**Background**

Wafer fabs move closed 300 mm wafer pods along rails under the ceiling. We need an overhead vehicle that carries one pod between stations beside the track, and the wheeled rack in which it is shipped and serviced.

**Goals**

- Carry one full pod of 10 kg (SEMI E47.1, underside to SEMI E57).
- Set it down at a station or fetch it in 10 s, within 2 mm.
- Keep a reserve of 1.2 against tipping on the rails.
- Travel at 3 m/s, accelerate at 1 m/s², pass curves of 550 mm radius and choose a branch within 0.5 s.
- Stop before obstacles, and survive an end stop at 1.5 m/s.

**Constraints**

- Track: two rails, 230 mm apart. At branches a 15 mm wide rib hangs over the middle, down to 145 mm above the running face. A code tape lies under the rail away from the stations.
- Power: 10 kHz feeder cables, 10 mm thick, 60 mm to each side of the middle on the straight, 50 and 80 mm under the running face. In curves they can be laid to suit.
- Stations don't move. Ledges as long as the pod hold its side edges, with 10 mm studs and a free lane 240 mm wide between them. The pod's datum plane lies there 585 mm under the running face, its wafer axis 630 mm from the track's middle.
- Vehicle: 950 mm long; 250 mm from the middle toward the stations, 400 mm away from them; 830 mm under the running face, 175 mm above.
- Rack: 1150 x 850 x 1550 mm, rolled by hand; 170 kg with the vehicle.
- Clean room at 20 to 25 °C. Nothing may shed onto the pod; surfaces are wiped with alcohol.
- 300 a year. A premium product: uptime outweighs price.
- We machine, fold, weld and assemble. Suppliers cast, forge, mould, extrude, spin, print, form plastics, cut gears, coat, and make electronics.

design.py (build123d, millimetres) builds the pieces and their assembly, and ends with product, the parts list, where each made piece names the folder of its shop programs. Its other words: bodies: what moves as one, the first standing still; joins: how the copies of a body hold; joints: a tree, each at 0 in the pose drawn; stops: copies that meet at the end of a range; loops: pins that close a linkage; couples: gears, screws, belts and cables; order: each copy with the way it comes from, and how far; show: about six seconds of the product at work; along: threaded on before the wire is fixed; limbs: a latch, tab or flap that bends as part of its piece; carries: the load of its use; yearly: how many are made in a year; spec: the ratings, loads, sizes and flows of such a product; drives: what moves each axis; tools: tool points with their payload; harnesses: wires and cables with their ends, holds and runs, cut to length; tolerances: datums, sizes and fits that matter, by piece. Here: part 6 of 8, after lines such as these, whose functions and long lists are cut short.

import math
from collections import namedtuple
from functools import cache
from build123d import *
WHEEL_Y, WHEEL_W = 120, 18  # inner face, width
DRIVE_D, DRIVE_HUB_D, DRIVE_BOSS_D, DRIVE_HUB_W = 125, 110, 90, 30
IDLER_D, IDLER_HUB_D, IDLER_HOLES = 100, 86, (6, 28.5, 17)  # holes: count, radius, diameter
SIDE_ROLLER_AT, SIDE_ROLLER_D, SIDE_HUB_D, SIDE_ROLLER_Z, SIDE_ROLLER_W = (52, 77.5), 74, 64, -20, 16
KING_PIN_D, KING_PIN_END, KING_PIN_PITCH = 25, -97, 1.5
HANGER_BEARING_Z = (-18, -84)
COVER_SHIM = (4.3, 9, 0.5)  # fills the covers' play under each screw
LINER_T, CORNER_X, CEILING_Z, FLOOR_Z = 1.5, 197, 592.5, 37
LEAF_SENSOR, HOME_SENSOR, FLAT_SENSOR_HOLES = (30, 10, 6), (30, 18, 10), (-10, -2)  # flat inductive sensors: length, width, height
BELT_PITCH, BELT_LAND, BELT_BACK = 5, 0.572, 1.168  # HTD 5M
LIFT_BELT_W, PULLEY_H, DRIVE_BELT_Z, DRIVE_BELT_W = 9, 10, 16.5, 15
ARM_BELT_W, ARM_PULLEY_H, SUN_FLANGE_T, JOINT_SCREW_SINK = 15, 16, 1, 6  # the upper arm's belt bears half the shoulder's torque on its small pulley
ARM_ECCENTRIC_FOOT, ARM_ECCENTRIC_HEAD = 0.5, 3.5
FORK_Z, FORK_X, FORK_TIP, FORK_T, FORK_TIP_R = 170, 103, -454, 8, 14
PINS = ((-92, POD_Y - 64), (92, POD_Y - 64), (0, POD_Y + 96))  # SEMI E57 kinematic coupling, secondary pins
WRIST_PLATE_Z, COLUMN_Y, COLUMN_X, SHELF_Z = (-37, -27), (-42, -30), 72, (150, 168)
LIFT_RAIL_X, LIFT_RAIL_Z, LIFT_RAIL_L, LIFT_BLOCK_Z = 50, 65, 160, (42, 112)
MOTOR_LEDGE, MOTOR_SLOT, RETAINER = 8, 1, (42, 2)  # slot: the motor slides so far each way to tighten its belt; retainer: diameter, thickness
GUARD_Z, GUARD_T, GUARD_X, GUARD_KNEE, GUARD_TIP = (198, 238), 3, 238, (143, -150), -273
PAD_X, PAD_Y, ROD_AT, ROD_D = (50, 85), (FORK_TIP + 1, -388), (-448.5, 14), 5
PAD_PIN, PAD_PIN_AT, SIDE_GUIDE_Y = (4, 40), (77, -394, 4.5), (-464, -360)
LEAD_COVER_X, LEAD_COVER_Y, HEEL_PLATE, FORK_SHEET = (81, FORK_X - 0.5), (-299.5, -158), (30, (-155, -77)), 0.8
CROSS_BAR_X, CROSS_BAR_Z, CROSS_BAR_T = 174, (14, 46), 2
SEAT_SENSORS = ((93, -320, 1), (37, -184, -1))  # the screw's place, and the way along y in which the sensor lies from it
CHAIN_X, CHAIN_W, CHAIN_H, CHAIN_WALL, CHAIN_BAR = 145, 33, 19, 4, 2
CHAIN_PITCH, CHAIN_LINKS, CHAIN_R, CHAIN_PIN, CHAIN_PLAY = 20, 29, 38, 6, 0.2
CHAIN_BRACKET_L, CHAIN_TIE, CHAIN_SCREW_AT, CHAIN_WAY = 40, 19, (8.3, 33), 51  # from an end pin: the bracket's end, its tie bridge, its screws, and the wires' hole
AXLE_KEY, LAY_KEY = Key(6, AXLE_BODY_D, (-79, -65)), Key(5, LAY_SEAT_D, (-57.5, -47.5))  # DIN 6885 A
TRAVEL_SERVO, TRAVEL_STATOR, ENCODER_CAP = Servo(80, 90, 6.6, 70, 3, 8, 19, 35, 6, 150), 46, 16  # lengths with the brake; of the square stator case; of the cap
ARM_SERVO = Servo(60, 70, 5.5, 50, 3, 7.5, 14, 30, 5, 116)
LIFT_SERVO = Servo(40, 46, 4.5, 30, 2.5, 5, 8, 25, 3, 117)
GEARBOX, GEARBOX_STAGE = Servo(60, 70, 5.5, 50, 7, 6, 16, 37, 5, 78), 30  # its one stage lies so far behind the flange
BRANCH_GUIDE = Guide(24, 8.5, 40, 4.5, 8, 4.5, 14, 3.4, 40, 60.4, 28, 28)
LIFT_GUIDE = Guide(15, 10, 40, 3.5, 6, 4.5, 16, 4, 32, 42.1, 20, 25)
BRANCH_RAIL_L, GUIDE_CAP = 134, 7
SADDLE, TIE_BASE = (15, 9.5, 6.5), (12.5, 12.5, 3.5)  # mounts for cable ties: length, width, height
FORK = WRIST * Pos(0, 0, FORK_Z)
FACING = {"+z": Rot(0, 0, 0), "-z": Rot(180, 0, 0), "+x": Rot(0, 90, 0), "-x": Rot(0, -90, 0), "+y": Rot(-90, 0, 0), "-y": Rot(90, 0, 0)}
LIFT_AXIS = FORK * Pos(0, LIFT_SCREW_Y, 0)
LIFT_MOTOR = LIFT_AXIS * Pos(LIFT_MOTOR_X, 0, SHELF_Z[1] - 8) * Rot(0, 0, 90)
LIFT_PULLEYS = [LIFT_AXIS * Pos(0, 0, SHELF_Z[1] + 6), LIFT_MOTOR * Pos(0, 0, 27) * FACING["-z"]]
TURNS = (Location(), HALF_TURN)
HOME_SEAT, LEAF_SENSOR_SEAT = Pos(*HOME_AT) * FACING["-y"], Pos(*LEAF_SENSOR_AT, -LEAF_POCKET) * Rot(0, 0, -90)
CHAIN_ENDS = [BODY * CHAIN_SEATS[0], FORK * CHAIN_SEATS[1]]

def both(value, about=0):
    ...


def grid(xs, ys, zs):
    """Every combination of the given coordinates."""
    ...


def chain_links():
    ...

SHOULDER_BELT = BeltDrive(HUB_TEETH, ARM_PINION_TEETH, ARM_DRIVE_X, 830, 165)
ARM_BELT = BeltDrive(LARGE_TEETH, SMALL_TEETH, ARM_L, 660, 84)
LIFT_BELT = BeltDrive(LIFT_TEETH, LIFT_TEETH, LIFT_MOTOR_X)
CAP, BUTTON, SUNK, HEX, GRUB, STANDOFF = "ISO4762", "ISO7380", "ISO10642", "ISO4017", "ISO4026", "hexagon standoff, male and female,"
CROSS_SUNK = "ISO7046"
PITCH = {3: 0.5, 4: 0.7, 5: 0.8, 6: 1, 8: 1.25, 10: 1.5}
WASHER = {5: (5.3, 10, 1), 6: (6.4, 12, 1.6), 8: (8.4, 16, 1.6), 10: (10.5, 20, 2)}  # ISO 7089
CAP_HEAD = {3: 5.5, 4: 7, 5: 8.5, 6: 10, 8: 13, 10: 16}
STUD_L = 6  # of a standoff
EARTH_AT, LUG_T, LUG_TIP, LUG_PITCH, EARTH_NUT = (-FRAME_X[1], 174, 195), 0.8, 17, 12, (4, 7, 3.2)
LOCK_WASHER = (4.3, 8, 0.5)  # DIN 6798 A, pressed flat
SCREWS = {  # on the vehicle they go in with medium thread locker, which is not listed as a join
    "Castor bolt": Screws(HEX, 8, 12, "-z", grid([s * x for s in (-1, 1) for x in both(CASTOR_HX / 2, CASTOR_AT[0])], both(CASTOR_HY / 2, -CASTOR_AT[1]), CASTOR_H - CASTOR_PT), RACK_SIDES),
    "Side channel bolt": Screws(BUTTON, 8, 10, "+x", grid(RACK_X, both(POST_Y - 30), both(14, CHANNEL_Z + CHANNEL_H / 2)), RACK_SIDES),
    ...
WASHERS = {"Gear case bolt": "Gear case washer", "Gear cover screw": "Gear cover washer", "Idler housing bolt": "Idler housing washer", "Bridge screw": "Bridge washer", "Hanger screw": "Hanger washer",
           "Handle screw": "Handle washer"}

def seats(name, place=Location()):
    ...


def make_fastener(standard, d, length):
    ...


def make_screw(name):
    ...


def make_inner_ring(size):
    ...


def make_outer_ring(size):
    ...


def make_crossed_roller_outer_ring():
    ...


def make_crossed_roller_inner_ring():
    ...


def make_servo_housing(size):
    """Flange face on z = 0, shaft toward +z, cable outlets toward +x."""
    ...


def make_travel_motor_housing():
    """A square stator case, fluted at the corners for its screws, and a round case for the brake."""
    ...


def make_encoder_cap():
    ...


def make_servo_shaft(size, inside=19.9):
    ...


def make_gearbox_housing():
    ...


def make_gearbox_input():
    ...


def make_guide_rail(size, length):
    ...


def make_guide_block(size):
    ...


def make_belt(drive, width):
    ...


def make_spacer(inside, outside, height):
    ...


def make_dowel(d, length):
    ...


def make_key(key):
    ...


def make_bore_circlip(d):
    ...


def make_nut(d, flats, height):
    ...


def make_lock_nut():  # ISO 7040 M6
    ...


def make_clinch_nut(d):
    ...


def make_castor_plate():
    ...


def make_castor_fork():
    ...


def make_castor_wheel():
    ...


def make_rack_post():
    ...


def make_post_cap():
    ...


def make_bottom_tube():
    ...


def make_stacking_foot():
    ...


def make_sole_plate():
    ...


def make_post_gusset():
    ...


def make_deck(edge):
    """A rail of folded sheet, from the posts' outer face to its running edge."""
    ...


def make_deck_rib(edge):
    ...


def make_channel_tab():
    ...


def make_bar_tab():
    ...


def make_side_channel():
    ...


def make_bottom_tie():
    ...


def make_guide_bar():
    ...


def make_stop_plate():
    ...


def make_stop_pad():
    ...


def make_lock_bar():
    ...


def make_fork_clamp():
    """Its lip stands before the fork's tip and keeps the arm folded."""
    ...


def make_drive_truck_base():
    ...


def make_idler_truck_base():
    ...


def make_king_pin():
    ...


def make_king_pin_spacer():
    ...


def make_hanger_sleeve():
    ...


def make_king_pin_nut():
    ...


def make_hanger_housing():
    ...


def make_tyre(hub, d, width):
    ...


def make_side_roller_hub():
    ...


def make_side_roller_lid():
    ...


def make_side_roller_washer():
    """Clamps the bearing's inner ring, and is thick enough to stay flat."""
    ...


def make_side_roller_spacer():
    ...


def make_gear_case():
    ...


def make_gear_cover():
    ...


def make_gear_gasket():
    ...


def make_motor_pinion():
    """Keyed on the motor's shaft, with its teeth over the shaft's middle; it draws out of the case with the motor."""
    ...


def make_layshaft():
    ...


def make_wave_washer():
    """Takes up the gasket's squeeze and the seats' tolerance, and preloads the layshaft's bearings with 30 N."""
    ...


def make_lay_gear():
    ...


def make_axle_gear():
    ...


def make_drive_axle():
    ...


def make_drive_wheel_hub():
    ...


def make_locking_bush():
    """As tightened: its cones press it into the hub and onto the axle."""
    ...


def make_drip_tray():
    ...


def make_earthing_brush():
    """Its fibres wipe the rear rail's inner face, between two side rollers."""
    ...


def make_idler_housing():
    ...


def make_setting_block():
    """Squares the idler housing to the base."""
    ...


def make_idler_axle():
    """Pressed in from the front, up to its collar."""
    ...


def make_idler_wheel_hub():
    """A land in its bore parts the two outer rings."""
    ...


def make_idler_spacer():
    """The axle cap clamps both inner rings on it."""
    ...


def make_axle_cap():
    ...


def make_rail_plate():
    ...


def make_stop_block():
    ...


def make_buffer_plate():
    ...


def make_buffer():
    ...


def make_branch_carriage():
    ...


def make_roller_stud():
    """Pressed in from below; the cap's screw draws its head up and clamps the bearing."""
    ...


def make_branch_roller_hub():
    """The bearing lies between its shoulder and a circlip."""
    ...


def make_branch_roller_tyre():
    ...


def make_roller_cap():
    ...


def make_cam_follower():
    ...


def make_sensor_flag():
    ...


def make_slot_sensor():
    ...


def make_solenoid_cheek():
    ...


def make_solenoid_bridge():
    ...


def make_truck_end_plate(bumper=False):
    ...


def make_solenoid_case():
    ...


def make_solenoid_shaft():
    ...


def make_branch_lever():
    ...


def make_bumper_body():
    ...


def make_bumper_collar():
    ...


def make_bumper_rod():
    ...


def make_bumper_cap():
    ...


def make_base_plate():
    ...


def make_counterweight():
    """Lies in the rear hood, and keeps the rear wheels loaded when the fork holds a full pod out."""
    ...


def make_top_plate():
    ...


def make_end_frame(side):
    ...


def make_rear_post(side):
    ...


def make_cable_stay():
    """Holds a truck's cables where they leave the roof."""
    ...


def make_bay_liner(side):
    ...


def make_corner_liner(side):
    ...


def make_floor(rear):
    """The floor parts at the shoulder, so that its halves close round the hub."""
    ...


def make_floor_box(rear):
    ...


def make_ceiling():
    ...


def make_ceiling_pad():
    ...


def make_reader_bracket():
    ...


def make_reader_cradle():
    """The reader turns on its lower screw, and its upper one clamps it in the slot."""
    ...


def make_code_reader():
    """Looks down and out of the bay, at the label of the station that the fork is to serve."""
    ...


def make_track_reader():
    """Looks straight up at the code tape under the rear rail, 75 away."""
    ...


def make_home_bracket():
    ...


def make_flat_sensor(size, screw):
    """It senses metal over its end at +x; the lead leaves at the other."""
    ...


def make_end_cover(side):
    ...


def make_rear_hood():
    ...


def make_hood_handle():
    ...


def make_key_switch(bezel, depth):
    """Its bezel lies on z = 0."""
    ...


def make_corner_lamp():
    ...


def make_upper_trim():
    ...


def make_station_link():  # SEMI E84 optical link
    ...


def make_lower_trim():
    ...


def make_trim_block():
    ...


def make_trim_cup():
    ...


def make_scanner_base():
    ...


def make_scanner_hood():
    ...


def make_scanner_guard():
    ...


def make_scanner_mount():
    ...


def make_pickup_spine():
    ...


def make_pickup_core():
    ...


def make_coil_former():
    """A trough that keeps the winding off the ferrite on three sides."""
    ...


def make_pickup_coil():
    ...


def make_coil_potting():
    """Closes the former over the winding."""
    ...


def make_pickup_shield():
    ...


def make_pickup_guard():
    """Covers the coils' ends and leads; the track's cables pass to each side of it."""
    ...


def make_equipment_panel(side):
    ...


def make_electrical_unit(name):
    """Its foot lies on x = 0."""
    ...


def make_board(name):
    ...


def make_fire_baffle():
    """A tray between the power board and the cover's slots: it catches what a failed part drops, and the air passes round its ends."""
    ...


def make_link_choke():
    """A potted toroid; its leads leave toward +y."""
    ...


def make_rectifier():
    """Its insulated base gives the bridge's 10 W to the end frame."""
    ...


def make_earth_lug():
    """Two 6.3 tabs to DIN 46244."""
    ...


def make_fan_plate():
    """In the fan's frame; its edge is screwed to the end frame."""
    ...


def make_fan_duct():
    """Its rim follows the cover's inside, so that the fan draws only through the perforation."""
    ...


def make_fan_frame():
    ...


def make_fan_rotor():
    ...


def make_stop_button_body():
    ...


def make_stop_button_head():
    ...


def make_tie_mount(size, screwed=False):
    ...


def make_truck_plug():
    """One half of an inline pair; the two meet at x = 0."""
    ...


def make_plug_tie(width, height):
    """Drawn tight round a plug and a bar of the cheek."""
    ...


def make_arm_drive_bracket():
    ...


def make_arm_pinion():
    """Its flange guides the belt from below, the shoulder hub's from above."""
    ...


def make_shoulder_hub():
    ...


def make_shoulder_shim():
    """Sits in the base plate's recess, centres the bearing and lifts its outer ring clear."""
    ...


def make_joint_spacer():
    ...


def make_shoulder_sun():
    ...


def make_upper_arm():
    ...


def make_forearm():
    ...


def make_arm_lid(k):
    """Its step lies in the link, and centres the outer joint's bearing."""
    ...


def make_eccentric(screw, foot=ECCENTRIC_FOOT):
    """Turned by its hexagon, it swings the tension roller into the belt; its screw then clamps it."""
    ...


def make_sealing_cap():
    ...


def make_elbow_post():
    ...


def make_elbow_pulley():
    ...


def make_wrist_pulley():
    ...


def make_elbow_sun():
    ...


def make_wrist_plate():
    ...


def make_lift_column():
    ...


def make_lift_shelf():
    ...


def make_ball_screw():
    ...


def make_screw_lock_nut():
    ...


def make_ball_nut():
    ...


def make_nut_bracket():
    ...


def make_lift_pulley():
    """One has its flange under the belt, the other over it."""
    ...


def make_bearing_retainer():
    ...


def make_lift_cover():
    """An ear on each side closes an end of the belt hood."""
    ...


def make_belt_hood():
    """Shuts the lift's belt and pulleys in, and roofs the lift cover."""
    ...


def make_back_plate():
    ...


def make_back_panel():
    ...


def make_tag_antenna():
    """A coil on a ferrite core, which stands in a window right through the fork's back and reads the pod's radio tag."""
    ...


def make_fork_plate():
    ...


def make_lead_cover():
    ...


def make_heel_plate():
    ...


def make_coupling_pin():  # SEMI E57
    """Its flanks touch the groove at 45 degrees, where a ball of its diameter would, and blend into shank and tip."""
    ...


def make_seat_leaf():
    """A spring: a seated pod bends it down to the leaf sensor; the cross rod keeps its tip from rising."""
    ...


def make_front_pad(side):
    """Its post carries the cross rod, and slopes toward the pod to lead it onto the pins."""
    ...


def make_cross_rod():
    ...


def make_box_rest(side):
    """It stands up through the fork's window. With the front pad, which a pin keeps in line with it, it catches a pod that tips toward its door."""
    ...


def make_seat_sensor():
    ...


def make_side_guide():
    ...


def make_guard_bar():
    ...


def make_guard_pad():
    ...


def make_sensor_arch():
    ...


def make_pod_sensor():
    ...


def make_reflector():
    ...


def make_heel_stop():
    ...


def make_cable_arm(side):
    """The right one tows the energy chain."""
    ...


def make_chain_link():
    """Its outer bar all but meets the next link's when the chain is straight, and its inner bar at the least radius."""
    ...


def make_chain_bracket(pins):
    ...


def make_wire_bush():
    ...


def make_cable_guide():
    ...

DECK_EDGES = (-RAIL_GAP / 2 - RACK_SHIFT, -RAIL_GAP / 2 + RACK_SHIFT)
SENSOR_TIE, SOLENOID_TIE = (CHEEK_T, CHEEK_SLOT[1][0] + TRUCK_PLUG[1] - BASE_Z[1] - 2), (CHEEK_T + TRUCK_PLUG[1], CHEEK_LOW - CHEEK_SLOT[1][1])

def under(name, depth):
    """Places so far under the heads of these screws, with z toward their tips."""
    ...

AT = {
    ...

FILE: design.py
    "Screw lock nut": [LIFT_AXIS * Pos(0, 0, SHELF_Z[1])],
    "Bearing retainer": [LIFT_AXIS * Pos(0, 0, SHELF_Z[1])],
    "Nut bracket": [FORK],
    "Lift motor housing": [LIFT_MOTOR],
    "Lift motor shaft": [LIFT_MOTOR],
    "Lift motor nut": under("Lift motor screw", MOTOR_LEDGE + LIFT_SERVO.flange),
    "Lift pulley": LIFT_PULLEYS,
    "Lift belt": [LIFT_AXIS * Pos(0, 0, SHELF_Z[1] + 8)],
    "Lift cover": [FORK],
    "Belt hood": [FORK],
    "Back plate": [FORK],
    "Back panel": [FORK],
    "Tag antenna": [FORK],
    "Fork plate": [FORK],
    "Coupling pin": [FORK * Pos(*pin) for pin in PINS],
    "Seat leaf": [FORK],
    "Leaf sensor": [FORK * LEAF_SENSOR_SEAT],
    "Left front pad": [FORK],
    "Right front pad": [FORK],
    "Cross rod": [FORK * Pos(0, *ROD_AT) * FACING["+x"]],
    "Box rest": [FORK],
    "Left box rest": [FORK],
    "Pad pin": [FORK * Pos(x, *PAD_PIN_AT[1:]) * FACING["+y"] for x in both(PAD_PIN_AT[0])],
    "Seat sensor": [FORK * Pos(u, y, 0) * TURNS[toward > 0] for x, y, toward in SEAT_SENSORS for u in both(x)],
    "Lead cover": [FORK * Pos(0, 0, FORK_SHEET / 2) * Rot(0, flip, 0) for flip in (180, 0)],
    "Heel plate": [FORK],
    "Side guide": [FORK * Pos(x, 0, 0) for x in both(FORK_X + 1)],
    "Guard bar": [FORK],
    "Guard pad": [FORK * Pos(x, 0, 0) for x in both(GUARD_X - GUARD_T - 1.5)],
    "Sensor arch": [FORK],
    "Pod sensor": [FORK],
    "Reflector": [FORK],
    "Heel stop": [FORK],
    "Left cable arm": [FORK],
    "Right cable arm": [FORK],
    "Cable guide": [FORK],
    "Energy chain link": chain_links(),
    "Fixed chain bracket": CHAIN_ENDS[:1],
    "Moving chain bracket": CHAIN_ENDS[1:],
    "Chain nut": under("Chain screw", CHAIN_BAR + LINER_T)[:2] + under("Chain screw", CHAIN_BAR + CROSS_BAR_T)[2:],
    "Wire bush": [chain_end * Pos(0, CHAIN_WAY, -CHAIN_H / 2) for chain_end in CHAIN_ENDS],
    **{name: [seat * Pos(0, 0, WASHER[screw.d][2] if name in WASHERS else 0) for module in screw.modules for seat in seats(name, module)] for name, screw in SCREWS.items()},
    **{washer: [seat for module in SCREWS[name].modules for seat in seats(name, module)] for name, washer in WASHERS.items()},
}

if __name__ == "__main__":
    assembly = Compound(children=[
        *[at * make_rack_post() for at in AT["Rack post"]],  # Rack post
        *[at * make_post_cap() for at in AT["Post cap"]],  # Post cap
        *[at * make_bottom_tube() for at in AT["Bottom tube"]],  # Bottom tube
        *[at * make_stacking_foot() for at in AT["Stacking foot"]],  # Stacking foot
        *[at * make_sole_plate() for at in AT["Sole plate"]],  # Sole plate
        *[at * make_post_gusset() for at in AT["Post gusset"]],  # Post gusset
        *[at * make_deck(DECK_EDGES[0]) for at in AT["Front deck"]],  # Front deck
        *[at * make_deck(DECK_EDGES[1]) for at in AT["Rear deck"]],  # Rear deck
        *[at * make_clinch_nut(6) for at in AT["Deck nut"]],  # Deck nut
        *[at * make_lock_nut() for at in AT["Tie nut"]],  # Tie nut
        *[at * make_lock_nut() for at in AT["Fork clamp nut"]],  # Fork clamp nut
        *[at * make_deck_rib(DECK_EDGES[0]) for at in AT["Front deck rib"]],  # Front deck rib
        *[at * make_deck_rib(DECK_EDGES[1]) for at in AT["Rear deck rib"]],  # Rear deck rib
        *[at * make_channel_tab() for at in AT["Channel tab"]],  # Channel tab
        *[at * make_bar_tab() for at in AT["Bar tab"]],  # Bar tab
        *[at * make_side_channel() for at in AT["Side channel"]],  # Side channel
        *[at * make_bottom_tie() for at in AT["Bottom tie"]],  # Bottom tie
        *[at * make_guide_bar() for at in AT["Guide bar"]],  # Guide bar
        *[at * make_stop_plate() for at in AT["Stop plate"]],  # Stop plate
        *[at * make_stop_pad() for at in AT["Stop pad"]],  # Stop pad
        *[at * make_lock_bar() for at in AT["Lock bar"]],  # Lock bar
        *[at * make_fork_clamp() for at in AT["Fork clamp"]],  # Fork clamp
        *[at * make_castor_plate() for at in AT["Castor plate"]],  # Castor plate
        *[at * make_castor_fork() for at in AT["Castor fork"]],  # Castor fork
        *[at * make_castor_wheel() for at in AT["Castor wheel"]],  # Castor wheel
        *[at * make_drive_truck_base() for at in AT["Drive truck base"]],  # Drive truck base
        *[at * make_idler_truck_base() for at in AT["Idler truck base"]],  # Idler truck base
        *[at * make_king_pin() for at in AT["King pin"]],  # King pin
        *[at * make_king_pin_spacer() for at in AT["King pin spacer"]],  # King pin spacer
        *[at * make_king_pin_nut() for at in AT["King pin nut"]],  # King pin nut
        *[at * make_hanger_sleeve() for at in AT["Hanger sleeve"]],  # Hanger sleeve
        *[at * make_hanger_housing() for at in AT["Hanger housing"]],  # Hanger housing
        *[at * make_inner_ring("6005") for at in AT["Hanger bearing inner"]],  # Hanger bearing inner
        *[at * make_outer_ring("6005") for at in AT["Hanger bearing outer"]],  # Hanger bearing outer
        *[at * make_side_roller_hub() for at in AT["Side roller hub"]],  # Side roller hub
        *[at * make_tyre(SIDE_HUB_D, SIDE_ROLLER_D, SIDE_ROLLER_W) for at in AT["Side roller tyre"]],  # Side roller tyre
        *[at * make_side_roller_lid() for at in AT["Side roller lid"]],  # Side roller lid
        *[at * make_side_roller_spacer() for at in AT["Side roller spacer"]],  # Side roller spacer
        *[at * make_side_roller_washer() for at in AT["Side roller washer"]],  # Side roller washer
        *[at * make_inner_ring("6002") for at in AT["Side roller bearing inner"]],  # Side roller bearing inner
        *[at * make_outer_ring("6002") for at in AT["Side roller bearing outer"]],  # Side roller bearing outer
        *[at * make_gear_case() for at in AT["Gear case"]],  # Gear case
        *[at * make_gear_cover() for at in AT["Gear cover"]],  # Gear cover
        *[at * make_gear_gasket() for at in AT["Gear gasket"]],  # Gear gasket
        *[at * make_dowel(6, 16) for at in AT["Case dowel"]],  # Case dowel
        *[at * make_dowel(4, 10) for at in AT["Cover dowel"]],  # Cover dowel
        *[at * make_fastener(GRUB, 8, 8) for at in AT["Grease plug"]],  # Grease plug
        *[at * make_travel_motor_housing() for at in AT["Travel motor housing"]],  # Travel motor housing
        *[at * make_encoder_cap() for at in AT["Travel motor cap"]],  # Travel motor cap
        *[at * make_servo_shaft(TRAVEL_SERVO) for at in AT["Travel motor shaft"]],  # Travel motor shaft
        *[at * make_motor_pinion() for at in AT["Motor pinion"]],  # Motor pinion
        *[at * make_layshaft() for at in AT["Layshaft"]],  # Layshaft
        *[at * make_lay_gear() for at in AT["Lay gear"]],  # Lay gear
        *[at * make_key(LAY_KEY) for at in AT["Lay key"]],  # Lay key
        *[at * make_axle_gear() for at in AT["Axle gear"]],  # Axle gear
        *[at * make_key(AXLE_KEY) for at in AT["Axle key"]],  # Axle key
        *[at * make_drive_axle() for at in AT["Drive axle"]],  # Drive axle
        *[at * make_inner_ring("6004") for at in AT["Axle bearing inner"]],  # Axle bearing inner
        *[at * make_outer_ring("6004") for at in AT["Axle bearing outer"]],  # Axle bearing outer
        *[at * make_bore_circlip(42) for at in AT["Axle circlip"]],  # Axle circlip
        *[at * make_inner_ring("6900") for at in AT["Gear bearing inner"]],  # Gear bearing inner
        *[at * make_outer_ring("6900") for at in AT["Gear bearing outer"]],  # Gear bearing outer
        *[at * make_wave_washer() for at in AT["Lay wave washer"]],  # Lay wave washer
        *[at * make_drive_wheel_hub() for at in AT["Drive wheel hub"]],  # Drive wheel hub
        *[at * make_tyre(DRIVE_HUB_D, DRIVE_D, WHEEL_W) for at in AT["Drive tyre"]],  # Drive tyre
        *[at * make_locking_bush() for at in AT["Locking bush"]],  # Locking bush
        *[at * make_drip_tray() for at in AT["Drip tray"]],  # Drip tray
        *[at * make_earthing_brush() for at in AT["Earthing brush"]],  # Earthing brush
        *[at * make_idler_housing() for at in AT["Idler housing"]],  # Idler housing
        *[at * make_setting_block() for at in AT["Setting block"]],  # Setting block
        *[at * make_idler_axle() for at in AT["Idler axle"]],  # Idler axle
        *[at * make_idler_wheel_hub() for at in AT["Idler wheel hub"]],  # Idler wheel hub
        *[at * make_tyre(IDLER_HUB_D, IDLER_D, WHEEL_W) for at in AT["Idler tyre"]],  # Idler tyre
        *[at * make_inner_ring("6804") for at in AT["Idler bearing inner"]],  # Idler bearing inner
        *[at * make_outer_ring("6804") for at in AT["Idler bearing outer"]],  # Idler bearing outer
        *[at * make_idler_spacer() for at in AT["Idler spacer"]],  # Idler spacer
        *[at * make_axle_cap() for at in AT["Axle cap"]],  # Axle cap
        *[at * make_rail_plate() for at in AT["Rail plate"]],  # Rail plate
        *[at * make_guide_rail(BRANCH_GUIDE, BRANCH_RAIL_L) for at in AT["Branch rail"]],  # Branch rail
        *[at * make_guide_block(BRANCH_GUIDE) for at in AT["Branch block"]],  # Branch block
        *[at * make_stop_block() for at in AT["Stop block"]],  # Stop block
        *[at * make_buffer_plate() for at in AT["Buffer plate"]],  # Buffer plate
        *[at * make_buffer() for at in AT["Buffer"]],  # Buffer
        *[at * make_branch_carriage() for at in AT["Branch carriage"]],  # Branch carriage
        *[at * make_roller_stud() for at in AT["Roller stud"]],  # Roller stud
        *[at * make_branch_roller_hub() for at in AT["Branch roller hub"]],  # Branch roller hub
        *[at * make_branch_roller_tyre() for at in AT["Branch roller tyre"]],  # Branch roller tyre
        *[at * make_inner_ring("6203") for at in AT["Branch bearing inner"]],  # Branch bearing inner
        *[at * make_outer_ring("6203") for at in AT["Branch bearing outer"]],  # Branch bearing outer
        *[at * make_bore_circlip(40) for at in AT["Branch circlip"]],  # Branch circlip
        *[at * make_roller_cap() for at in AT["Roller cap"]],  # Roller cap
        *[at * make_cam_follower() for at in AT["Cam follower"]],  # Cam follower
        *[at * make_nut(5, 8, 4.7) for at in AT["Follower nut"]],  # Follower nut
        *[at * make_sensor_flag() for at in AT["Sensor flag"]],  # Sensor flag
        *[at * make_slot_sensor() for at in AT["Slot sensor"]],  # Slot sensor
        *[at * make_solenoid_cheek() for at in AT["Solenoid cheek"]],  # Solenoid cheek
        *[at * make_truck_plug() for at in AT["Truck plug"]],  # Truck plug
        *[at * make_plug_tie(*SENSOR_TIE) for at in AT["Sensor plug tie"]],  # Sensor plug tie
        *[at * make_plug_tie(*SOLENOID_TIE) for at in AT["Solenoid plug tie"]],  # Solenoid plug tie
        *[at * make_solenoid_bridge() for at in AT["Solenoid bridge"]],  # Solenoid bridge
        *[at * make_truck_end_plate() for at in AT["Tail plate"]],  # Tail plate
        *[at * make_truck_end_plate(bumper=True) for at in AT["Bumper plate"]],  # Bumper plate
        *[at * make_solenoid_case() for at in AT["Solenoid case"]],  # Solenoid case
        *[at * make_solenoid_shaft() for at in AT["Solenoid shaft"]],  # Solenoid shaft
        *[at * make_branch_lever() for at in AT["Branch lever"]],  # Branch lever
        *[at * make_nut(3, 5.5, 2.4) for at in AT["Lever nut"]],  # Lever nut
        *[at * make_bumper_body() for at in AT["Bumper body"]],  # Bumper body
        *[at * make_bumper_rod() for at in AT["Bumper rod"]],  # Bumper rod
        *[at * make_bumper_cap() for at in AT["Bumper cap"]],  # Bumper cap
        *[at * make_bumper_collar() for at in AT["Bumper collar"]],  # Bumper collar
        *[at * make_nut(25, 32, 6) for at in AT["Bumper nut"]],  # Bumper nut
        *[at * make_base_plate() for at in AT["Base plate"]],  # Base plate
        *[at * make_counterweight() for at in AT["Counterweight"]],  # Counterweight
        *[at * make_top_plate() for at in AT["Top plate"]],  # Top plate
        *[at * make_cable_stay() for at in AT["Cable stay"]],  # Cable stay
        *[at * make_end_frame(-1) for at in AT["Left end frame"]],  # Left end frame
        *[at * make_end_frame(1) for at in AT["Right end frame"]],  # Right end frame
        *[at * make_rear_post(-1) for at in AT["Left rear post"]],  # Left rear post
        *[at * make_rear_post(1) for at in AT["Right rear post"]],  # Right rear post
        *[at * make_bay_liner(-1) for at in AT["Left bay liner"]],  # Left bay liner
        *[at * make_bay_liner(1) for at in AT["Right bay liner"]],  # Right bay liner
        *[at * make_corner_liner(-1) for at in AT["Left corner liner"]],  # Left corner liner
        *[at * make_corner_liner(1) for at in AT["Right corner liner"]],  # Right corner liner
        *[at * make_floor(rear=False) for at in AT["Front floor"]],  # Front floor
        *[at * make_floor(rear=True) for at in AT["Rear floor"]],  # Rear floor
        *[at * make_floor_box(rear=False) for at in AT["Front floor box"]],  # Front floor box
        *[at * make_floor_box(rear=True) for at in AT["Rear floor box"]],  # Rear floor box
        *[at * make_ceiling() for at in AT["Ceiling"]],  # Ceiling
        *[at * make_ceiling_pad() for at in AT["Ceiling pad"]],  # Ceiling pad
        *[at * make_reader_bracket() for at in AT["Reader bracket"]],  # Reader bracket
        *[at * make_reader_cradle() for at in AT["Reader cradle"]],  # Reader cradle
        *[at * make_code_reader() for at in AT["Code reader"]],  # Code reader
        *[at * make_track_reader() for at in AT["Track reader"]],  # Track reader
        *[at * make_home_bracket() for at in AT["Home bracket"]],  # Home bracket
        *[at * make_flat_sensor(HOME_SENSOR, "Home sensor screw") for at in AT["Home sensor"]],  # Home sensor
        *[at * make_end_cover(-1) for at in AT["Left end cover"]],  # Left end cover
        *[at * make_end_cover(1) for at in AT["Right end cover"]],  # Right end cover
        *[at * make_spacer(*COVER_SHIM) for at in AT["Cover shim"]],  # Cover shim
        *[at * make_rear_hood() for at in AT["Rear hood"]],  # Rear hood
        *[at * make_hood_handle() for at in AT["Hood handle"]],  # Hood handle
        *[at * make_key_switch(21, 30) for at in AT["Key switch"]],  # Key switch
        *[at * make_nut(16, 19, 3) for at in AT["Panel nut"]],  # Panel nut
        *[at * make_corner_lamp() for at in AT["Corner lamp"]],  # Corner lamp
        *[at * make_upper_trim() for at in AT["Upper trim"]],  # Upper trim
        *[at * make_station_link() for at in AT["Station link"]],  # Station link
        *[at * make_lower_trim() for at in AT["Lower trim"]],  # Lower trim
        *[at * make_trim_block() for at in AT["Trim block"]],  # Trim block
        *[at * make_trim_cup() for at in AT["Trim cup"]],  # Trim cup
        *[at * make_scanner_base() for at in AT["Scanner base"]],  # Scanner base
        *[at * make_scanner_hood() for at in AT["Scanner hood"]],  # Scanner hood
        *[at * make_scanner_guard() for at in AT["Scanner guard"]],  # Scanner guard
        *[at * make_scanner_mount() for at in AT["Scanner mount"]],  # Scanner mount
        *[at * make_spacer(6.4, 12, 1.6) for at in AT["Nose washer"]],  # Nose washer
        *[at * make_pickup_spine() for at in AT["Pickup spine"]],  # Pickup spine
        *[at * make_pickup_core() for at in AT["Pickup core"]],  # Pickup core
        *[at * make_coil_former() for at in AT["Coil former"]],  # Coil former
        *[at * make_pickup_coil() for at in AT["Pickup coil"]],  # Pickup coil
        *[at * make_coil_potting() for at in AT["Coil potting"]],  # Coil potting
        *[at * make_pickup_shield() for at in AT["Pickup shield"]],  # Pickup shield
        *[at * make_pickup_guard() for at in AT["Pickup guard"]],  # Pickup guard
        *[at * make_equipment_panel(-1) for at in AT["Left panel"]],  # Left panel
        *[at * make_equipment_panel(1) for at in AT["Right panel"]],  # Right panel
        *[at * make_clinch_nut(4) for at in AT["Unit nut"]],  # Unit nut
        *[at * make_electrical_unit("Travel drive") for at in AT["Travel drive"]],  # Travel drive
        *[at * make_electrical_unit("Supply converter") for at in AT["Supply converter"]],  # Supply converter
        *[at * make_electrical_unit("Contactor") for at in AT["Contactor"]],  # Contactor
        *[at * make_electrical_unit("Arm drive") for at in AT["Arm drive"]],  # Arm drive
        *[at * make_electrical_unit("Lift drive") for at in AT["Lift drive"]],  # Lift drive
        *[at * make_board("Power board") for at in AT["Power board"]],  # Power board
        *[at * make_board("Control board") for at in AT["Control board"]],  # Control board
        *[at * make_board("Fork board") for at in AT["Fork board"]],  # Fork board
        *[at * make_link_choke() for at in AT["Link choke"]],  # Link choke
        *[at * make_rectifier() for at in AT["Rectifier"]],  # Rectifier
        *[at * make_fire_baffle() for at in AT["Fire baffle"]],  # Fire baffle
        *[at * make_spacer(*LOCK_WASHER) for at in AT["Earth lock washer"]],  # Earth lock washer
        *[at * make_nut(*EARTH_NUT) for at in AT["Earth nut"]],  # Earth nut
        *[at * make_earth_lug() for at in AT["Earth lug"]],  # Earth lug
        *[at * make_fan_plate() for at in AT["Fan plate"]],  # Fan plate
        *[at * make_fan_duct() for at in AT["Fan duct"]],  # Fan duct
        *[at * make_fan_frame() for at in AT["Fan frame"]],  # Fan frame
        *[at * make_fan_rotor() for at in AT["Fan rotor"]],  # Fan rotor
        *[at * make_stop_button_body() for at in AT["Stop button body"]],  # Stop button body
        *[at * make_stop_button_head() for at in AT["Stop button head"]],  # Stop button head
        *[at * make_tie_mount(SADDLE, screwed=True) for at in AT["Tie saddle"]],  # Tie saddle
        *[at * make_tie_mount(TIE_BASE) for at in AT["Tie base"]],  # Tie base
        *[at * make_arm_drive_bracket() for at in AT["Arm drive bracket"]],  # Arm drive bracket
        *[at * make_gearbox_housing() for at in AT["Gearbox housing"]],  # Gearbox housing
        *[at * make_servo_shaft(GEARBOX, GEARBOX_STAGE - 0.1) for at in AT["Gearbox output"]],  # Gearbox output
        *[at * make_gearbox_input() for at in AT["Gearbox input"]],  # Gearbox input
        *[at * make_servo_housing(ARM_SERVO) for at in AT["Arm motor housing"]],  # Arm motor housing
        *[at * make_servo_shaft(ARM_SERVO) for at in AT["Arm motor shaft"]],  # Arm motor shaft
        *[at * make_arm_pinion() for at in AT["Arm pinion"]],  # Arm pinion
        *[at * make_belt(SHOULDER_BELT, DRIVE_BELT_W) for at in AT["Shoulder belt"]],  # Shoulder belt

        *[at * make_shoulder_shim() for at in AT["Shoulder shim"]],  # Shoulder shim
        *[at * make_crossed_roller_inner_ring() for at in AT["Arm bearing inner"]],  # Arm bearing inner
        *[at * make_crossed_roller_outer_ring() for at in AT["Arm bearing outer"]],  # Arm bearing outer
        *[at * make_shoulder_hub() for at in AT["Shoulder hub"]],  # Shoulder hub
        *[at * make_shoulder_sun() for at in AT["Shoulder sun"]],  # Shoulder sun
        *[at * make_upper_arm() for at in AT["Upper arm"]],  # Upper arm
        *[at * make_arm_lid(0) for at in AT["Upper arm lid"]],  # Upper arm lid
        *[at * make_belt(ARM_BELT, ARM_BELT_W) for at in AT["Arm belt"]],  # Arm belt
        *[at * make_elbow_post() for at in AT["Elbow post"]],  # Elbow post
        *[at * make_elbow_pulley() for at in AT["Elbow pulley"]],  # Elbow pulley
        *[at * make_joint_spacer() for at in AT["Joint spacer"]],  # Joint spacer
        *[at * make_forearm() for at in AT["Forearm"]],  # Forearm
        *[at * make_arm_lid(1) for at in AT["Forearm lid"]],  # Forearm lid
        *[at * make_elbow_sun() for at in AT["Elbow sun"]],  # Elbow sun
        *[at * make_wrist_pulley() for at in AT["Wrist pulley"]],  # Wrist pulley
        *[at * make_eccentric("Arm tensioner screw", ARM_ECCENTRIC_FOOT) for at in AT["Arm eccentric"]],  # Arm eccentric
        *[at * make_eccentric("Shoulder tensioner screw") for at in AT["Shoulder eccentric"]],  # Shoulder eccentric
        *[at * make_inner_ring("6003") for at in AT["Tension bearing inner"]],  # Tension bearing inner
        *[at * make_outer_ring("6003") for at in AT["Tension bearing outer"]],  # Tension bearing outer
        *[at * make_sealing_cap() for at in AT["Access cap"]],  # Access cap
        *[at * make_wrist_plate() for at in AT["Wrist plate"]],  # Wrist plate
        *[at * make_lift_column() for at in AT["Lift column"]],  # Lift column
        *[at * make_lift_shelf() for at in AT["Lift shelf"]],  # Lift shelf
        *[at * make_guide_rail(LIFT_GUIDE, LIFT_RAIL_L) for at in AT["Lift rail"]],  # Lift rail
        *[at * make_guide_block(LIFT_GUIDE) for at in AT["Lift block"]],  # Lift block
        *[at * make_ball_screw() for at in AT["Ball screw"]],  # Ball screw
        *[at * make_ball_nut() for at in AT["Ball nut"]],  # Ball nut
        *[at * make_inner_ring("6000") for at in AT["Screw bearing inner"]],  # Screw bearing inner
        *[at * make_outer_ring("6000") for at in AT["Screw bearing outer"]],  # Screw bearing outer
        *[at * make_screw_lock_nut() for at in AT["Screw lock nut"]],  # Screw lock nut
        *[at * make_bearing_retainer() for at in AT["Bearing retainer"]],  # Bearing retainer
        *[at * make_nut_bracket() for at in AT["Nut bracket"]],  # Nut bracket
        *[at * make_servo_housing(LIFT_SERVO) for at in AT["Lift motor housing"]],  # Lift motor housing
        *[at * make_servo_shaft(LIFT_SERVO) for at in AT["Lift motor shaft"]],  # Lift motor shaft
        *[at * make_nut(4, 7, 3.2) for at in AT["Lift motor nut"]],  # Lift motor nut
        *[at * make_lift_pulley() for at in AT["Lift pulley"]],  # Lift pulley
        *[at * make_belt(LIFT_BELT, LIFT_BELT_W) for at in AT["Lift belt"]],  # Lift belt
        *[at * make_lift_cover() for at in AT["Lift cover"]],  # Lift cover
        *[at * make_belt_hood() for at in AT["Belt hood"]],  # Belt hood
        *[at * make_back_plate() for at in AT["Back plate"]],  # Back plate
        *[at * make_back_panel() for at in AT["Back panel"]],  # Back panel
        *[at * make_tag_antenna() for at in AT["Tag antenna"]],  # Tag antenna
        *[at * make_fork_plate() for at in AT["Fork plate"]],  # Fork plate
        *[at * make_coupling_pin() for at in AT["Coupling pin"]],  # Coupling pin
        *[at * make_seat_leaf() for at in AT["Seat leaf"]],  # Seat leaf
        *[at * make_flat_sensor(LEAF_SENSOR, "Leaf sensor screw") for at in AT["Leaf sensor"]],  # Leaf sensor
        *[at * make_front_pad(-1) for at in AT["Left front pad"]],  # Left front pad
        *[at * make_front_pad(1) for at in AT["Right front pad"]],  # Right front pad
        *[at * make_cross_rod() for at in AT["Cross rod"]],  # Cross rod
        *[at * make_box_rest(1) for at in AT["Box rest"]],  # Box rest
        *[at * make_box_rest(-1) for at in AT["Left box rest"]],  # Left box rest
        *[at * make_dowel(*PAD_PIN) for at in AT["Pad pin"]],  # Pad pin
        *[at * make_seat_sensor() for at in AT["Seat sensor"]],  # Seat sensor
        *[at * make_lead_cover() for at in AT["Lead cover"]],  # Lead cover
        *[at * make_heel_plate() for at in AT["Heel plate"]],  # Heel plate
        *[at * make_side_guide() for at in AT["Side guide"]],  # Side guide
        *[at * make_guard_bar() for at in AT["Guard bar"]],  # Guard bar
        *[at * make_guard_pad() for at in AT["Guard pad"]],  # Guard pad
        *[at * make_sensor_arch() for at in AT["Sensor arch"]],  # Sensor arch
        *[at * make_pod_sensor() for at in AT["Pod sensor"]],  # Pod sensor
        *[at * make_reflector() for at in AT["Reflector"]],  # Reflector
        *[at * make_heel_stop() for at in AT["Heel stop"]],  # Heel stop
        *[at * make_cable_arm(-1) for at in AT["Left cable arm"]],  # Left cable arm
        *[at * make_cable_arm(1) for at in AT["Right cable arm"]],  # Right cable arm
        *[at * make_cable_guide() for at in AT["Cable guide"]],  # Cable guide
        *[at * make_chain_link() for at in AT["Energy chain link"]],  # Energy chain link
        *[at * make_chain_bracket(pins=True) for at in AT["Fixed chain bracket"]],  # Fixed chain bracket
        *[at * make_chain_bracket(pins=False) for at in AT["Moving chain bracket"]],  # Moving chain bracket
        *[at * make_clinch_nut(4) for at in AT["Chain nut"]],  # Chain nut
        *[at * make_wire_bush() for at in AT["Wire bush"]],  # Wire bush
        *[at * make_screw("Castor bolt") for at in AT["Castor bolt"]],  # Castor bolt
        *[at * make_screw("Side channel bolt") for at in AT["Side channel bolt"]],  # Side channel bolt
        *[at * make_screw("Tie bolt") for at in AT["Tie bolt"]],  # Tie bolt
        *[at * make_screw("Guide bar screw") for at in AT["Guide bar screw"]],  # Guide bar screw
        *[at * make_screw("Stop plate bolt") for at in AT["Stop plate bolt"]],  # Stop plate bolt
        *[at * make_screw("Lock bar bolt") for at in AT["Lock bar bolt"]],  # Lock bar bolt
        *[at * make_screw("Fork clamp screw") for at in AT["Fork clamp screw"]],  # Fork clamp screw
        *[at * make_screw("Side roller screw") for at in AT["Side roller screw"]],  # Side roller screw
        *[at * make_screw("Roller lid screw") for at in AT["Roller lid screw"]],  # Roller lid screw
        *[at * make_screw("Hanger screw") for at in AT["Hanger screw"]],  # Hanger screw
        *[at * make_screw("Gear case bolt") for at in AT["Gear case bolt"]],  # Gear case bolt
        *[at * make_spacer(*WASHER[10]) for at in AT["Gear case washer"]],  # Gear case washer
        *[at * make_screw("Gear cover screw") for at in AT["Gear cover screw"]],  # Gear cover screw
        *[at * make_spacer(*WASHER[6]) for at in AT["Gear cover washer"]],  # Gear cover washer
        *[at * make_screw("Tray screw") for at in AT["Tray screw"]],  # Tray screw
        *[at * make_screw("Brush screw") for at in AT["Brush screw"]],  # Brush screw
        *[at * make_screw("Travel motor screw") for at in AT["Travel motor screw"]],  # Travel motor screw
        *[at * make_screw("Idler housing bolt") for at in AT["Idler housing bolt"]],  # Idler housing bolt
        *[at * make_spacer(*WASHER[8]) for at in AT["Idler housing washer"]],  # Idler housing washer
        *[at * make_spacer(*WASHER[8]) for at in AT["Hanger washer"]],  # Hanger washer
        *[at * make_spacer(*WASHER[8]) for at in AT["Handle washer"]],  # Handle washer
        *[at * make_screw("Setting block screw") for at in AT["Setting block screw"]],  # Setting block screw
        *[at * make_screw("Axle cap screw") for at in AT["Axle cap screw"]],  # Axle cap screw
        *[at * make_screw("Rail plate screw") for at in AT["Rail plate screw"]],  # Rail plate screw
        *[at * make_screw("Branch rail screw") for at in AT["Branch rail screw"]],  # Branch rail screw
        *[at * make_screw("Stop block screw") for at in AT["Stop block screw"]],  # Stop block screw
        *[at * make_screw("Buffer screw") for at in AT["Buffer screw"]],  # Buffer screw
        *[at * make_screw("Pinion set screw") for at in AT["Pinion set screw"]],  # Pinion set screw
        *[at * make_screw("Input set screw") for at in AT["Input set screw"]],  # Input set screw
        *[at * make_screw("Arm pinion set screw") for at in AT["Arm pinion set screw"]],  # Arm pinion set screw
        *[at * make_screw("Pulley set screw") for at in AT["Pulley set screw"]],  # Pulley set screw
        *[at * make_screw("Carriage screw") for at in AT["Carriage screw"]],  # Carriage screw
        *[at * make_screw("Roller cap screw") for at in AT["Roller cap screw"]],  # Roller cap screw
        *[at * make_screw("Sensor flag screw") for at in AT["Sensor flag screw"]],  # Sensor flag screw
        *[at * make_screw("Slot sensor screw") for at in AT["Slot sensor screw"]],  # Slot sensor screw
        *[at * make_screw("Cheek screw") for at in AT["Cheek screw"]],  # Cheek screw
        *[at * make_screw("Bridge screw") for at in AT["Bridge screw"]],  # Bridge screw
        *[at * make_spacer(*WASHER[5]) for at in AT["Bridge washer"]],  # Bridge washer
        *[at * make_screw("End plate screw") for at in AT["End plate screw"]],  # End plate screw
        *[at * make_screw("Solenoid screw") for at in AT["Solenoid screw"]],  # Solenoid screw
        *[at * make_screw("Lever screw") for at in AT["Lever screw"]],  # Lever screw
        *[at * make_screw("Base plate screw") for at in AT["Base plate screw"]],  # Base plate screw
        *[at * make_screw("Counterweight screw") for at in AT["Counterweight screw"]],  # Counterweight screw
        *[at * make_screw("Top plate screw") for at in AT["Top plate screw"]],  # Top plate screw
        *[at * make_screw("Right liner screw") for at in AT["Right liner screw"]],  # Right liner screw
        *[at * make_screw("Left liner screw") for at in AT["Left liner screw"]],  # Left liner screw
        *[at * make_screw("Corner liner screw") for at in AT["Corner liner screw"]],  # Corner liner screw
        *[at * make_screw("Floor standoff") for at in AT["Floor standoff"]],  # Floor standoff
        *[at * make_screw("Box standoff") for at in AT["Box standoff"]],  # Box standoff
        *[at * make_screw("Ceiling standoff") for at in AT["Ceiling standoff"]],  # Ceiling standoff
        *[at * make_screw("Floor screw") for at in AT["Floor screw"]],  # Floor screw
        *[at * make_screw("Box screw") for at in AT["Box screw"]],  # Box screw
        *[at * make_screw("Ceiling screw") for at in AT["Ceiling screw"]],  # Ceiling screw
        *[at * make_screw("Reader bracket screw") for at in AT["Reader bracket screw"]],  # Reader bracket screw
        *[at * make_screw("Reader screw") for at in AT["Reader screw"]],  # Reader screw
        *[at * make_screw("Cradle screw") for at in AT["Cradle screw"]],  # Cradle screw
        *[at * make_screw("Track reader screw") for at in AT["Track reader screw"]],  # Track reader screw
        *[at * make_screw("Home bracket screw") for at in AT["Home bracket screw"]],  # Home bracket screw
        *[at * make_screw("Home sensor screw") for at in AT["Home sensor screw"]],  # Home sensor screw
        *[at * make_screw("Upper trim screw") for at in AT["Upper trim screw"]],  # Upper trim screw
        *[at * make_screw("Station link screw") for at in AT["Station link screw"]],  # Station link screw
        *[at * make_screw("Trim block screw") for at in AT["Trim block screw"]],  # Trim block screw
        *[at * make_screw("Lower trim screw") for at in AT["Lower trim screw"]],  # Lower trim screw
        *[at * make_screw("Hood screw") for at in AT["Hood screw"]],  # Hood screw
        *[at * make_screw("Handle screw") for at in AT["Handle screw"]],  # Handle screw
        *[at * make_screw("Cover top screw") for at in AT["Cover top screw"]],  # Cover top screw
        *[at * make_screw("Cover bottom screw") for at in AT["Cover bottom screw"]],  # Cover bottom screw
        *[at * make_screw("Spine screw") for at in AT["Spine screw"]],  # Spine screw
        *[at * make_screw("Shield screw") for at in AT["Shield screw"]],  # Shield screw
        *[at * make_screw("Pickup guard screw") for at in AT["Pickup guard screw"]],  # Pickup guard screw
        *[at * make_screw("Scanner screw") for at in AT["Scanner screw"]],  # Scanner screw
        *[at * make_screw("Nose screw") for at in AT["Nose screw"]],  # Nose screw
        *[at * make_screw("Left panel screw") for at in AT["Left panel screw"]],  # Left panel screw
        *[at * make_screw("Right panel screw") for at in AT["Right panel screw"]],  # Right panel screw
        *[at * make_screw("Left unit screw") for at in AT["Left unit screw"]],  # Left unit screw
        *[at * make_screw("Right unit screw") for at in AT["Right unit screw"]],  # Right unit screw
        *[at * make_screw("Power board standoff") for at in AT["Power board standoff"]],  # Power board standoff
        *[at * make_screw("Control board standoff") for at in AT["Control board standoff"]],  # Control board standoff
        *[at * make_screw("Power board screw") for at in AT["Power board screw"]],  # Power board screw
        *[at * make_screw("Control board screw") for at in AT["Control board screw"]],  # Control board screw
        *[at * make_screw("Fork board standoff") for at in AT["Fork board standoff"]],  # Fork board standoff
        *[at * make_screw("Fork board screw") for at in AT["Fork board screw"]],  # Fork board screw
        *[at * make_screw("Fan plate screw") for at in AT["Fan plate screw"]],  # Fan plate screw
        *[at * make_screw("Fan screw") for at in AT["Fan screw"]],  # Fan screw
        *[at * make_screw("Stay screw") for at in AT["Stay screw"]],  # Stay screw
        *[at * make_screw("Earth stud") for at in AT["Earth stud"]],  # Earth stud
        *[at * make_screw("Choke screw") for at in AT["Choke screw"]],  # Choke screw
        *[at * make_screw("Baffle screw") for at in AT["Baffle screw"]],  # Baffle screw
        *[at * make_screw("Rectifier terminal screw") for at in AT["Rectifier terminal screw"]],  # Rectifier terminal screw
        *[at * make_screw("Saddle screw") for at in AT["Saddle screw"]],  # Saddle screw
        *[at * make_screw("Drive bracket screw") for at in AT["Drive bracket screw"]],  # Drive bracket screw
        *[at * make_screw("Gearbox screw") for at in AT["Gearbox screw"]],  # Gearbox screw
        *[at * make_screw("Arm motor screw") for at in AT["Arm motor screw"]],  # Arm motor screw
        *[at * make_screw("Shoulder foot screw") for at in AT["Shoulder foot screw"]],  # Shoulder foot screw
        *[at * make_screw("Shoulder ring screw") for at in AT["Shoulder ring screw"]],  # Shoulder ring screw
        *[at * make_screw("Shoulder sun screw") for at in AT["Shoulder sun screw"]],  # Shoulder sun screw
        *[at * make_screw("Upper arm screw") for at in AT["Upper arm screw"]],  # Upper arm screw
        *[at * make_screw("Elbow post screw") for at in AT["Elbow post screw"]],  # Elbow post screw
        *[at * make_screw("Elbow sun screw") for at in AT["Elbow sun screw"]],  # Elbow sun screw
        *[at * make_screw("Joint pulley screw") for at in AT["Joint pulley screw"]],  # Joint pulley screw
        *[at * make_screw("Joint ring screw") for at in AT["Joint ring screw"]],  # Joint ring screw
        *[at * make_screw("Upper lid screw") for at in AT["Upper lid screw"]],  # Upper lid screw
        *[at * make_screw("Forearm lid screw") for at in AT["Forearm lid screw"]],  # Forearm lid screw
        *[at * make_screw("Forearm screw") for at in AT["Forearm screw"]],  # Forearm screw
        *[at * make_screw("Arm tensioner screw") for at in AT["Arm tensioner screw"]],  # Arm tensioner screw
        *[at * make_screw("Shoulder tensioner screw") for at in AT["Shoulder tensioner screw"]],  # Shoulder tensioner screw
        *[at * make_screw("Wrist plate screw") for at in AT["Wrist plate screw"]],  # Wrist plate screw
        *[at * make_screw("Column screw") for at in AT["Column screw"]],  # Column screw
        *[at * make_screw("Shelf screw") for at in AT["Shelf screw"]],  # Shelf screw
        *[at * make_screw("Lift rail screw") for at in AT["Lift rail screw"]],  # Lift rail screw
        *[at * make_screw("Lift block screw") for at in AT["Lift block screw"]],  # Lift block screw
        *[at * make_screw("Nut bracket screw") for at in AT["Nut bracket screw"]],  # Nut bracket screw
        *[at * make_screw("Ball nut screw") for at in AT["Ball nut screw"]],  # Ball nut screw
        *[at * make_screw("Lift motor screw") for at in AT["Lift motor screw"]],  # Lift motor screw
        *[at * make_screw("Retainer screw") for at in AT["Retainer screw"]],  # Retainer screw
        *[at * make_screw("Lift cover screw") for at in AT["Lift cover screw"]],  # Lift cover screw
        *[at * make_screw("Belt hood screw") for at in AT["Belt hood screw"]],  # Belt hood screw
        *[at * make_screw("Fork screw") for at in AT["Fork screw"]],  # Fork screw
        *[at * make_screw("Back panel screw") for at in AT["Back panel screw"]],  # Back panel screw
        *[at * make_screw("Antenna screw") for at in AT["Antenna screw"]],  # Antenna screw
        *[at * make_screw("Guard bar screw") for at in AT["Guard bar screw"]],  # Guard bar screw
        *[at * make_screw("Arch screw") for at in AT["Arch screw"]],  # Arch screw
        *[at * make_screw("Pod sensor screw") for at in AT["Pod sensor screw"]],  # Pod sensor screw
        *[at * make_screw("Reflector screw") for at in AT["Reflector screw"]],  # Reflector screw
        *[at * make_screw("Heel stop screw") for at in AT["Heel stop screw"]],  # Heel stop screw
        *[at * make_screw("Cross bar screw") for at in AT["Cross bar screw"]],  # Cross bar screw
        *[at * make_screw("Cable guide screw") for at in AT["Cable guide screw"]],  # Cable guide screw
        *[at * make_screw("Chain screw") for at in AT["Chain screw"]],  # Chain screw
        *[at * make_screw("Seat leaf screw") for at in AT["Seat leaf screw"]],  # Seat leaf screw
        *[at * make_screw("Leaf sensor screw") for at in AT["Leaf sensor screw"]],  # Leaf sensor screw
        *[at * make_screw("Pin screw") for at in AT["Pin screw"]],  # Pin screw
        *[at * make_screw("Pad screw") for at in AT["Pad screw"]],  # Pad screw
        *[at * make_screw("Rest screw") for at in AT["Rest screw"]],  # Rest screw
        *[at * make_screw("Seat sensor screw") for at in AT["Seat sensor screw"]],  # Seat sensor screw
        *[at * make_screw("Lead cover screw") for at in AT["Lead cover screw"]],  # Lead cover screw
        *[at * make_screw("Right side guide screw") for at in AT["Right side guide screw"]],  # Right side guide screw
        *[at * make_screw("Left side guide screw") for at in AT["Left side guide screw"]],  # Left side guide screw
    ])

# ---- Materials and finishes
BLACK_STEEL = ("mild steel S235", "#151517 paint")
YELLOW_STEEL = ("mild steel S235", "brass")  # yellow passivated zinc, named by its colour
SHAFT_STEEL = ("steel C45", "steel")
GEAR_STEEL = ("case-hardening steel 16MnCr5", "steel")
TURNED_STAINLESS = ("stainless steel 303", "stainless steel")
STAINLESS = ("stainless steel 304", "stainless steel")
ALUMINIUM = ("aluminium 6061-T6", "aluminium")
BLACK_ALUMINIUM = ("aluminium 6061-T6", "#1c1c1e paint")
BLACK_CASTING, GREY_CASTING = (("aluminium A356", paint) for paint in ("#1c1c1e paint", "light grey paint"))  # as cast, not aged to T6
BRIGHT_SHEET = ("aluminium 5052-H32", "aluminium")
GREY_SHEET = ("aluminium 5052-H32", "#a9aaa8 paint")
BLUE_SHEET = ("aluminium 5052-H32", "#6674ac paint")
WHITE_COVER = ("ABS V0", "#f3f3f0 plastic")
BLACK_TYRE = ("rubber PU", "black rubber")  # antistatic compound, 95 Shore A, under 1e8 ohm
BLUE_ACETAL = ("acetal (POM)", "#1f6ee0 plastic")

CASTOR = "swivel castor, top plate 100 x 85, 100 x 32 nylon, 150 kg"
TRAVEL_MOTOR_TYPE = "AC servo motor 80 flange, 0.75 kW, 3000 rpm, brake, absolute encoder, shaft seal"
ARM_MOTOR_TYPE = "AC servo motor 60 flange, 0.2 kW, 3000 rpm, high inertia, round case, brake, absolute encoder"
LIFT_MOTOR_TYPE = "AC servo motor 40 flange, 0.1 kW, 3000 rpm, brake, absolute encoder"
GEARBOX_TYPE = "planetary servo gearbox 60, keyed input, ratio 10, 40 N m"
SOLENOID_TYPE = "bistable rotary solenoid actuator 24 V, 0.6 N m, 70 degrees"
BALL_SCREW_TYPE = "ball screw and nut 12 x 4, thread 110 long, 8.8 kN"
BRANCH_GUIDE_TYPE = "profile rail and carriage wide miniature 12, long, 134 long, 5.1 kN"
LIFT_GUIDE_TYPE = "profile rail and two carriages miniature 15, standard, 160 long, 4.61 kN"
RING_TYPE = "bolted crossed roller bearing 35 x 95 x 15, static 22.3 kN"
BUMPER_TYPE = "industrial plunger shock absorber M25 x 1.5, stroke 60, 150 N m"
CHAIN_TYPE = f"clean-room energy chain 15 x 25 R{CHAIN_R}, {CHAIN_LINKS} links of {CHAIN_PITCH}, with end brackets"
SCANNER_TYPE = "laser obstacle scanner, 4 m, 24 V 4 W"
FAN_TYPE = "axial fan with brushless motor 60 x 60 x 25, 24 V 2 W, 38 m3/h"
STOP_BUTTON_TYPE = "short emergency stop button M16, 30 mm head, latching, 2 NC, 24 V 3 A"


def made(stock, **more):
    return {"material": stock[0], "finish": stock[1], **more}


def bought(name, material, finish, grams, **more):
    return {"bought": name, "material": material, "finish": finish, "grams": grams, **more}


def belt(drive, width):
    length = drive.teeth * BELT_PITCH
    return bought(f"timing belt round-tooth 5 mm, {width} wide, endless, {length} long, {drive.teeth} teeth, urethane on aramid cord", "rubber PU", "black rubber", round(0.0034 * width * length), flexible=True)


def thread(male, d, pitch, start, end):
    return {"male": male, "d": d, "pitch": pitch, "from": list(start), "to": list(end)}


def threads_for(name, grip):
    """A bought unit's threads for these screws, which first pass through grip."""
    screw = SCREWS[name]
    return [thread(False, screw.d, PITCH[screw.d], (seat * Pos(0, 0, -grip)).position, (seat * Pos(0, 0, -screw.length - 2 * PITCH[screw.d])).position) for seat in seats(name)]


def block_threads(size):
    return [thread(False, 3, 0.5, p, (*p[:2], size.height - 4)) for p in grid(both(size.across / 2), both(size.along / 2), size.height)]


def fastener(screw):
    name, pitch = f"{screw.standard} M{screw.d}x{screw.length}", PITCH[screw.d]
    if screw.standard == CROSS_SUNK:
        return bought(f"cross-recessed countersunk screw {name}", "stainless steel 304", "stainless steel", 2, threads=[thread(True, screw.d, pitch, (0, 0, -screw.d / 2), (0, 0, -screw.length))])
    if screw.standard != STANDOFF:
        return {"bought": name, "finish": "stainless steel"}
    threads = [thread(True, screw.d, pitch, (0, 0, 0), (0, 0, -STUD_L)), thread(False, screw.d, pitch, (0, 0, screw.length), (0, 0, screw.length - 2 * screw.d))]
    return bought(name, "brass", "nickel", round(0.0065 * math.floor(CAP_HEAD[screw.d]) ** 2 * screw.length, 1), threads=threads)


PIECES = {
    "Rack post": made(BLACK_STEEL),
    "Post cap": bought("square tube plug 40 x 40", "HDPE", "black plastic", 9),
    "Bottom tube": made(BLACK_STEEL),
    "Stacking foot": made(BLACK_STEEL),
    "Sole plate": made(BLACK_STEEL),
    "Post gusset": made(BLACK_STEEL),
    "Front deck": made(BLACK_STEEL),
    "Rear deck": made(BLACK_STEEL),
    "Deck nut": {"bought": "CLINCH M6"},
    "Tie nut": {"bought": "ISO7040 M6"},
    "Fork clamp nut": {"bought": "ISO7040 M6"},
    "Front deck rib": made(BLACK_STEEL),
    "Rear deck rib": made(BLACK_STEEL),
    "Channel tab": made(BLACK_STEEL),
    "Bar tab": made(BLACK_STEEL),
    "Side channel": made(YELLOW_STEEL),
    "Bottom tie": made(YELLOW_STEEL),
    "Guide bar": made(YELLOW_STEEL),
    "Stop plate": made(YELLOW_STEEL),
    "Stop pad": made(("rubber PU", "#77736c rubber")),
    "Lock bar": made(YELLOW_STEEL),
    "Fork clamp": made(YELLOW_STEEL),
    "Castor plate": bought(CASTOR, "zinc steel", "zinc steel", 295),
    "Castor fork": bought(CASTOR, "zinc steel", "zinc steel", 304),
    "Castor wheel": bought(CASTOR, "PA6", "#6f6762 plastic", 169),
    "Drive truck base": made(BLACK_ALUMINIUM),
    "Idler truck base": made(BLACK_ALUMINIUM),
    "King pin": made(SHAFT_STEEL, threads=[thread(True, KING_PIN_D, KING_PIN_PITCH, (0, 0, KING_PIN_END), (0, 0, HANGER_BEARING_Z[1] - 1))]),
    "King pin spacer": made(TURNED_STAINLESS),
    "King pin nut": bought("self-locking slotted nut GUK M25 x 1.5", "steel", "zinc steel", 32, threads=[thread(False, KING_PIN_D, KING_PIN_PITCH, (0, 0, 0), (0, 0, -10.5))]),
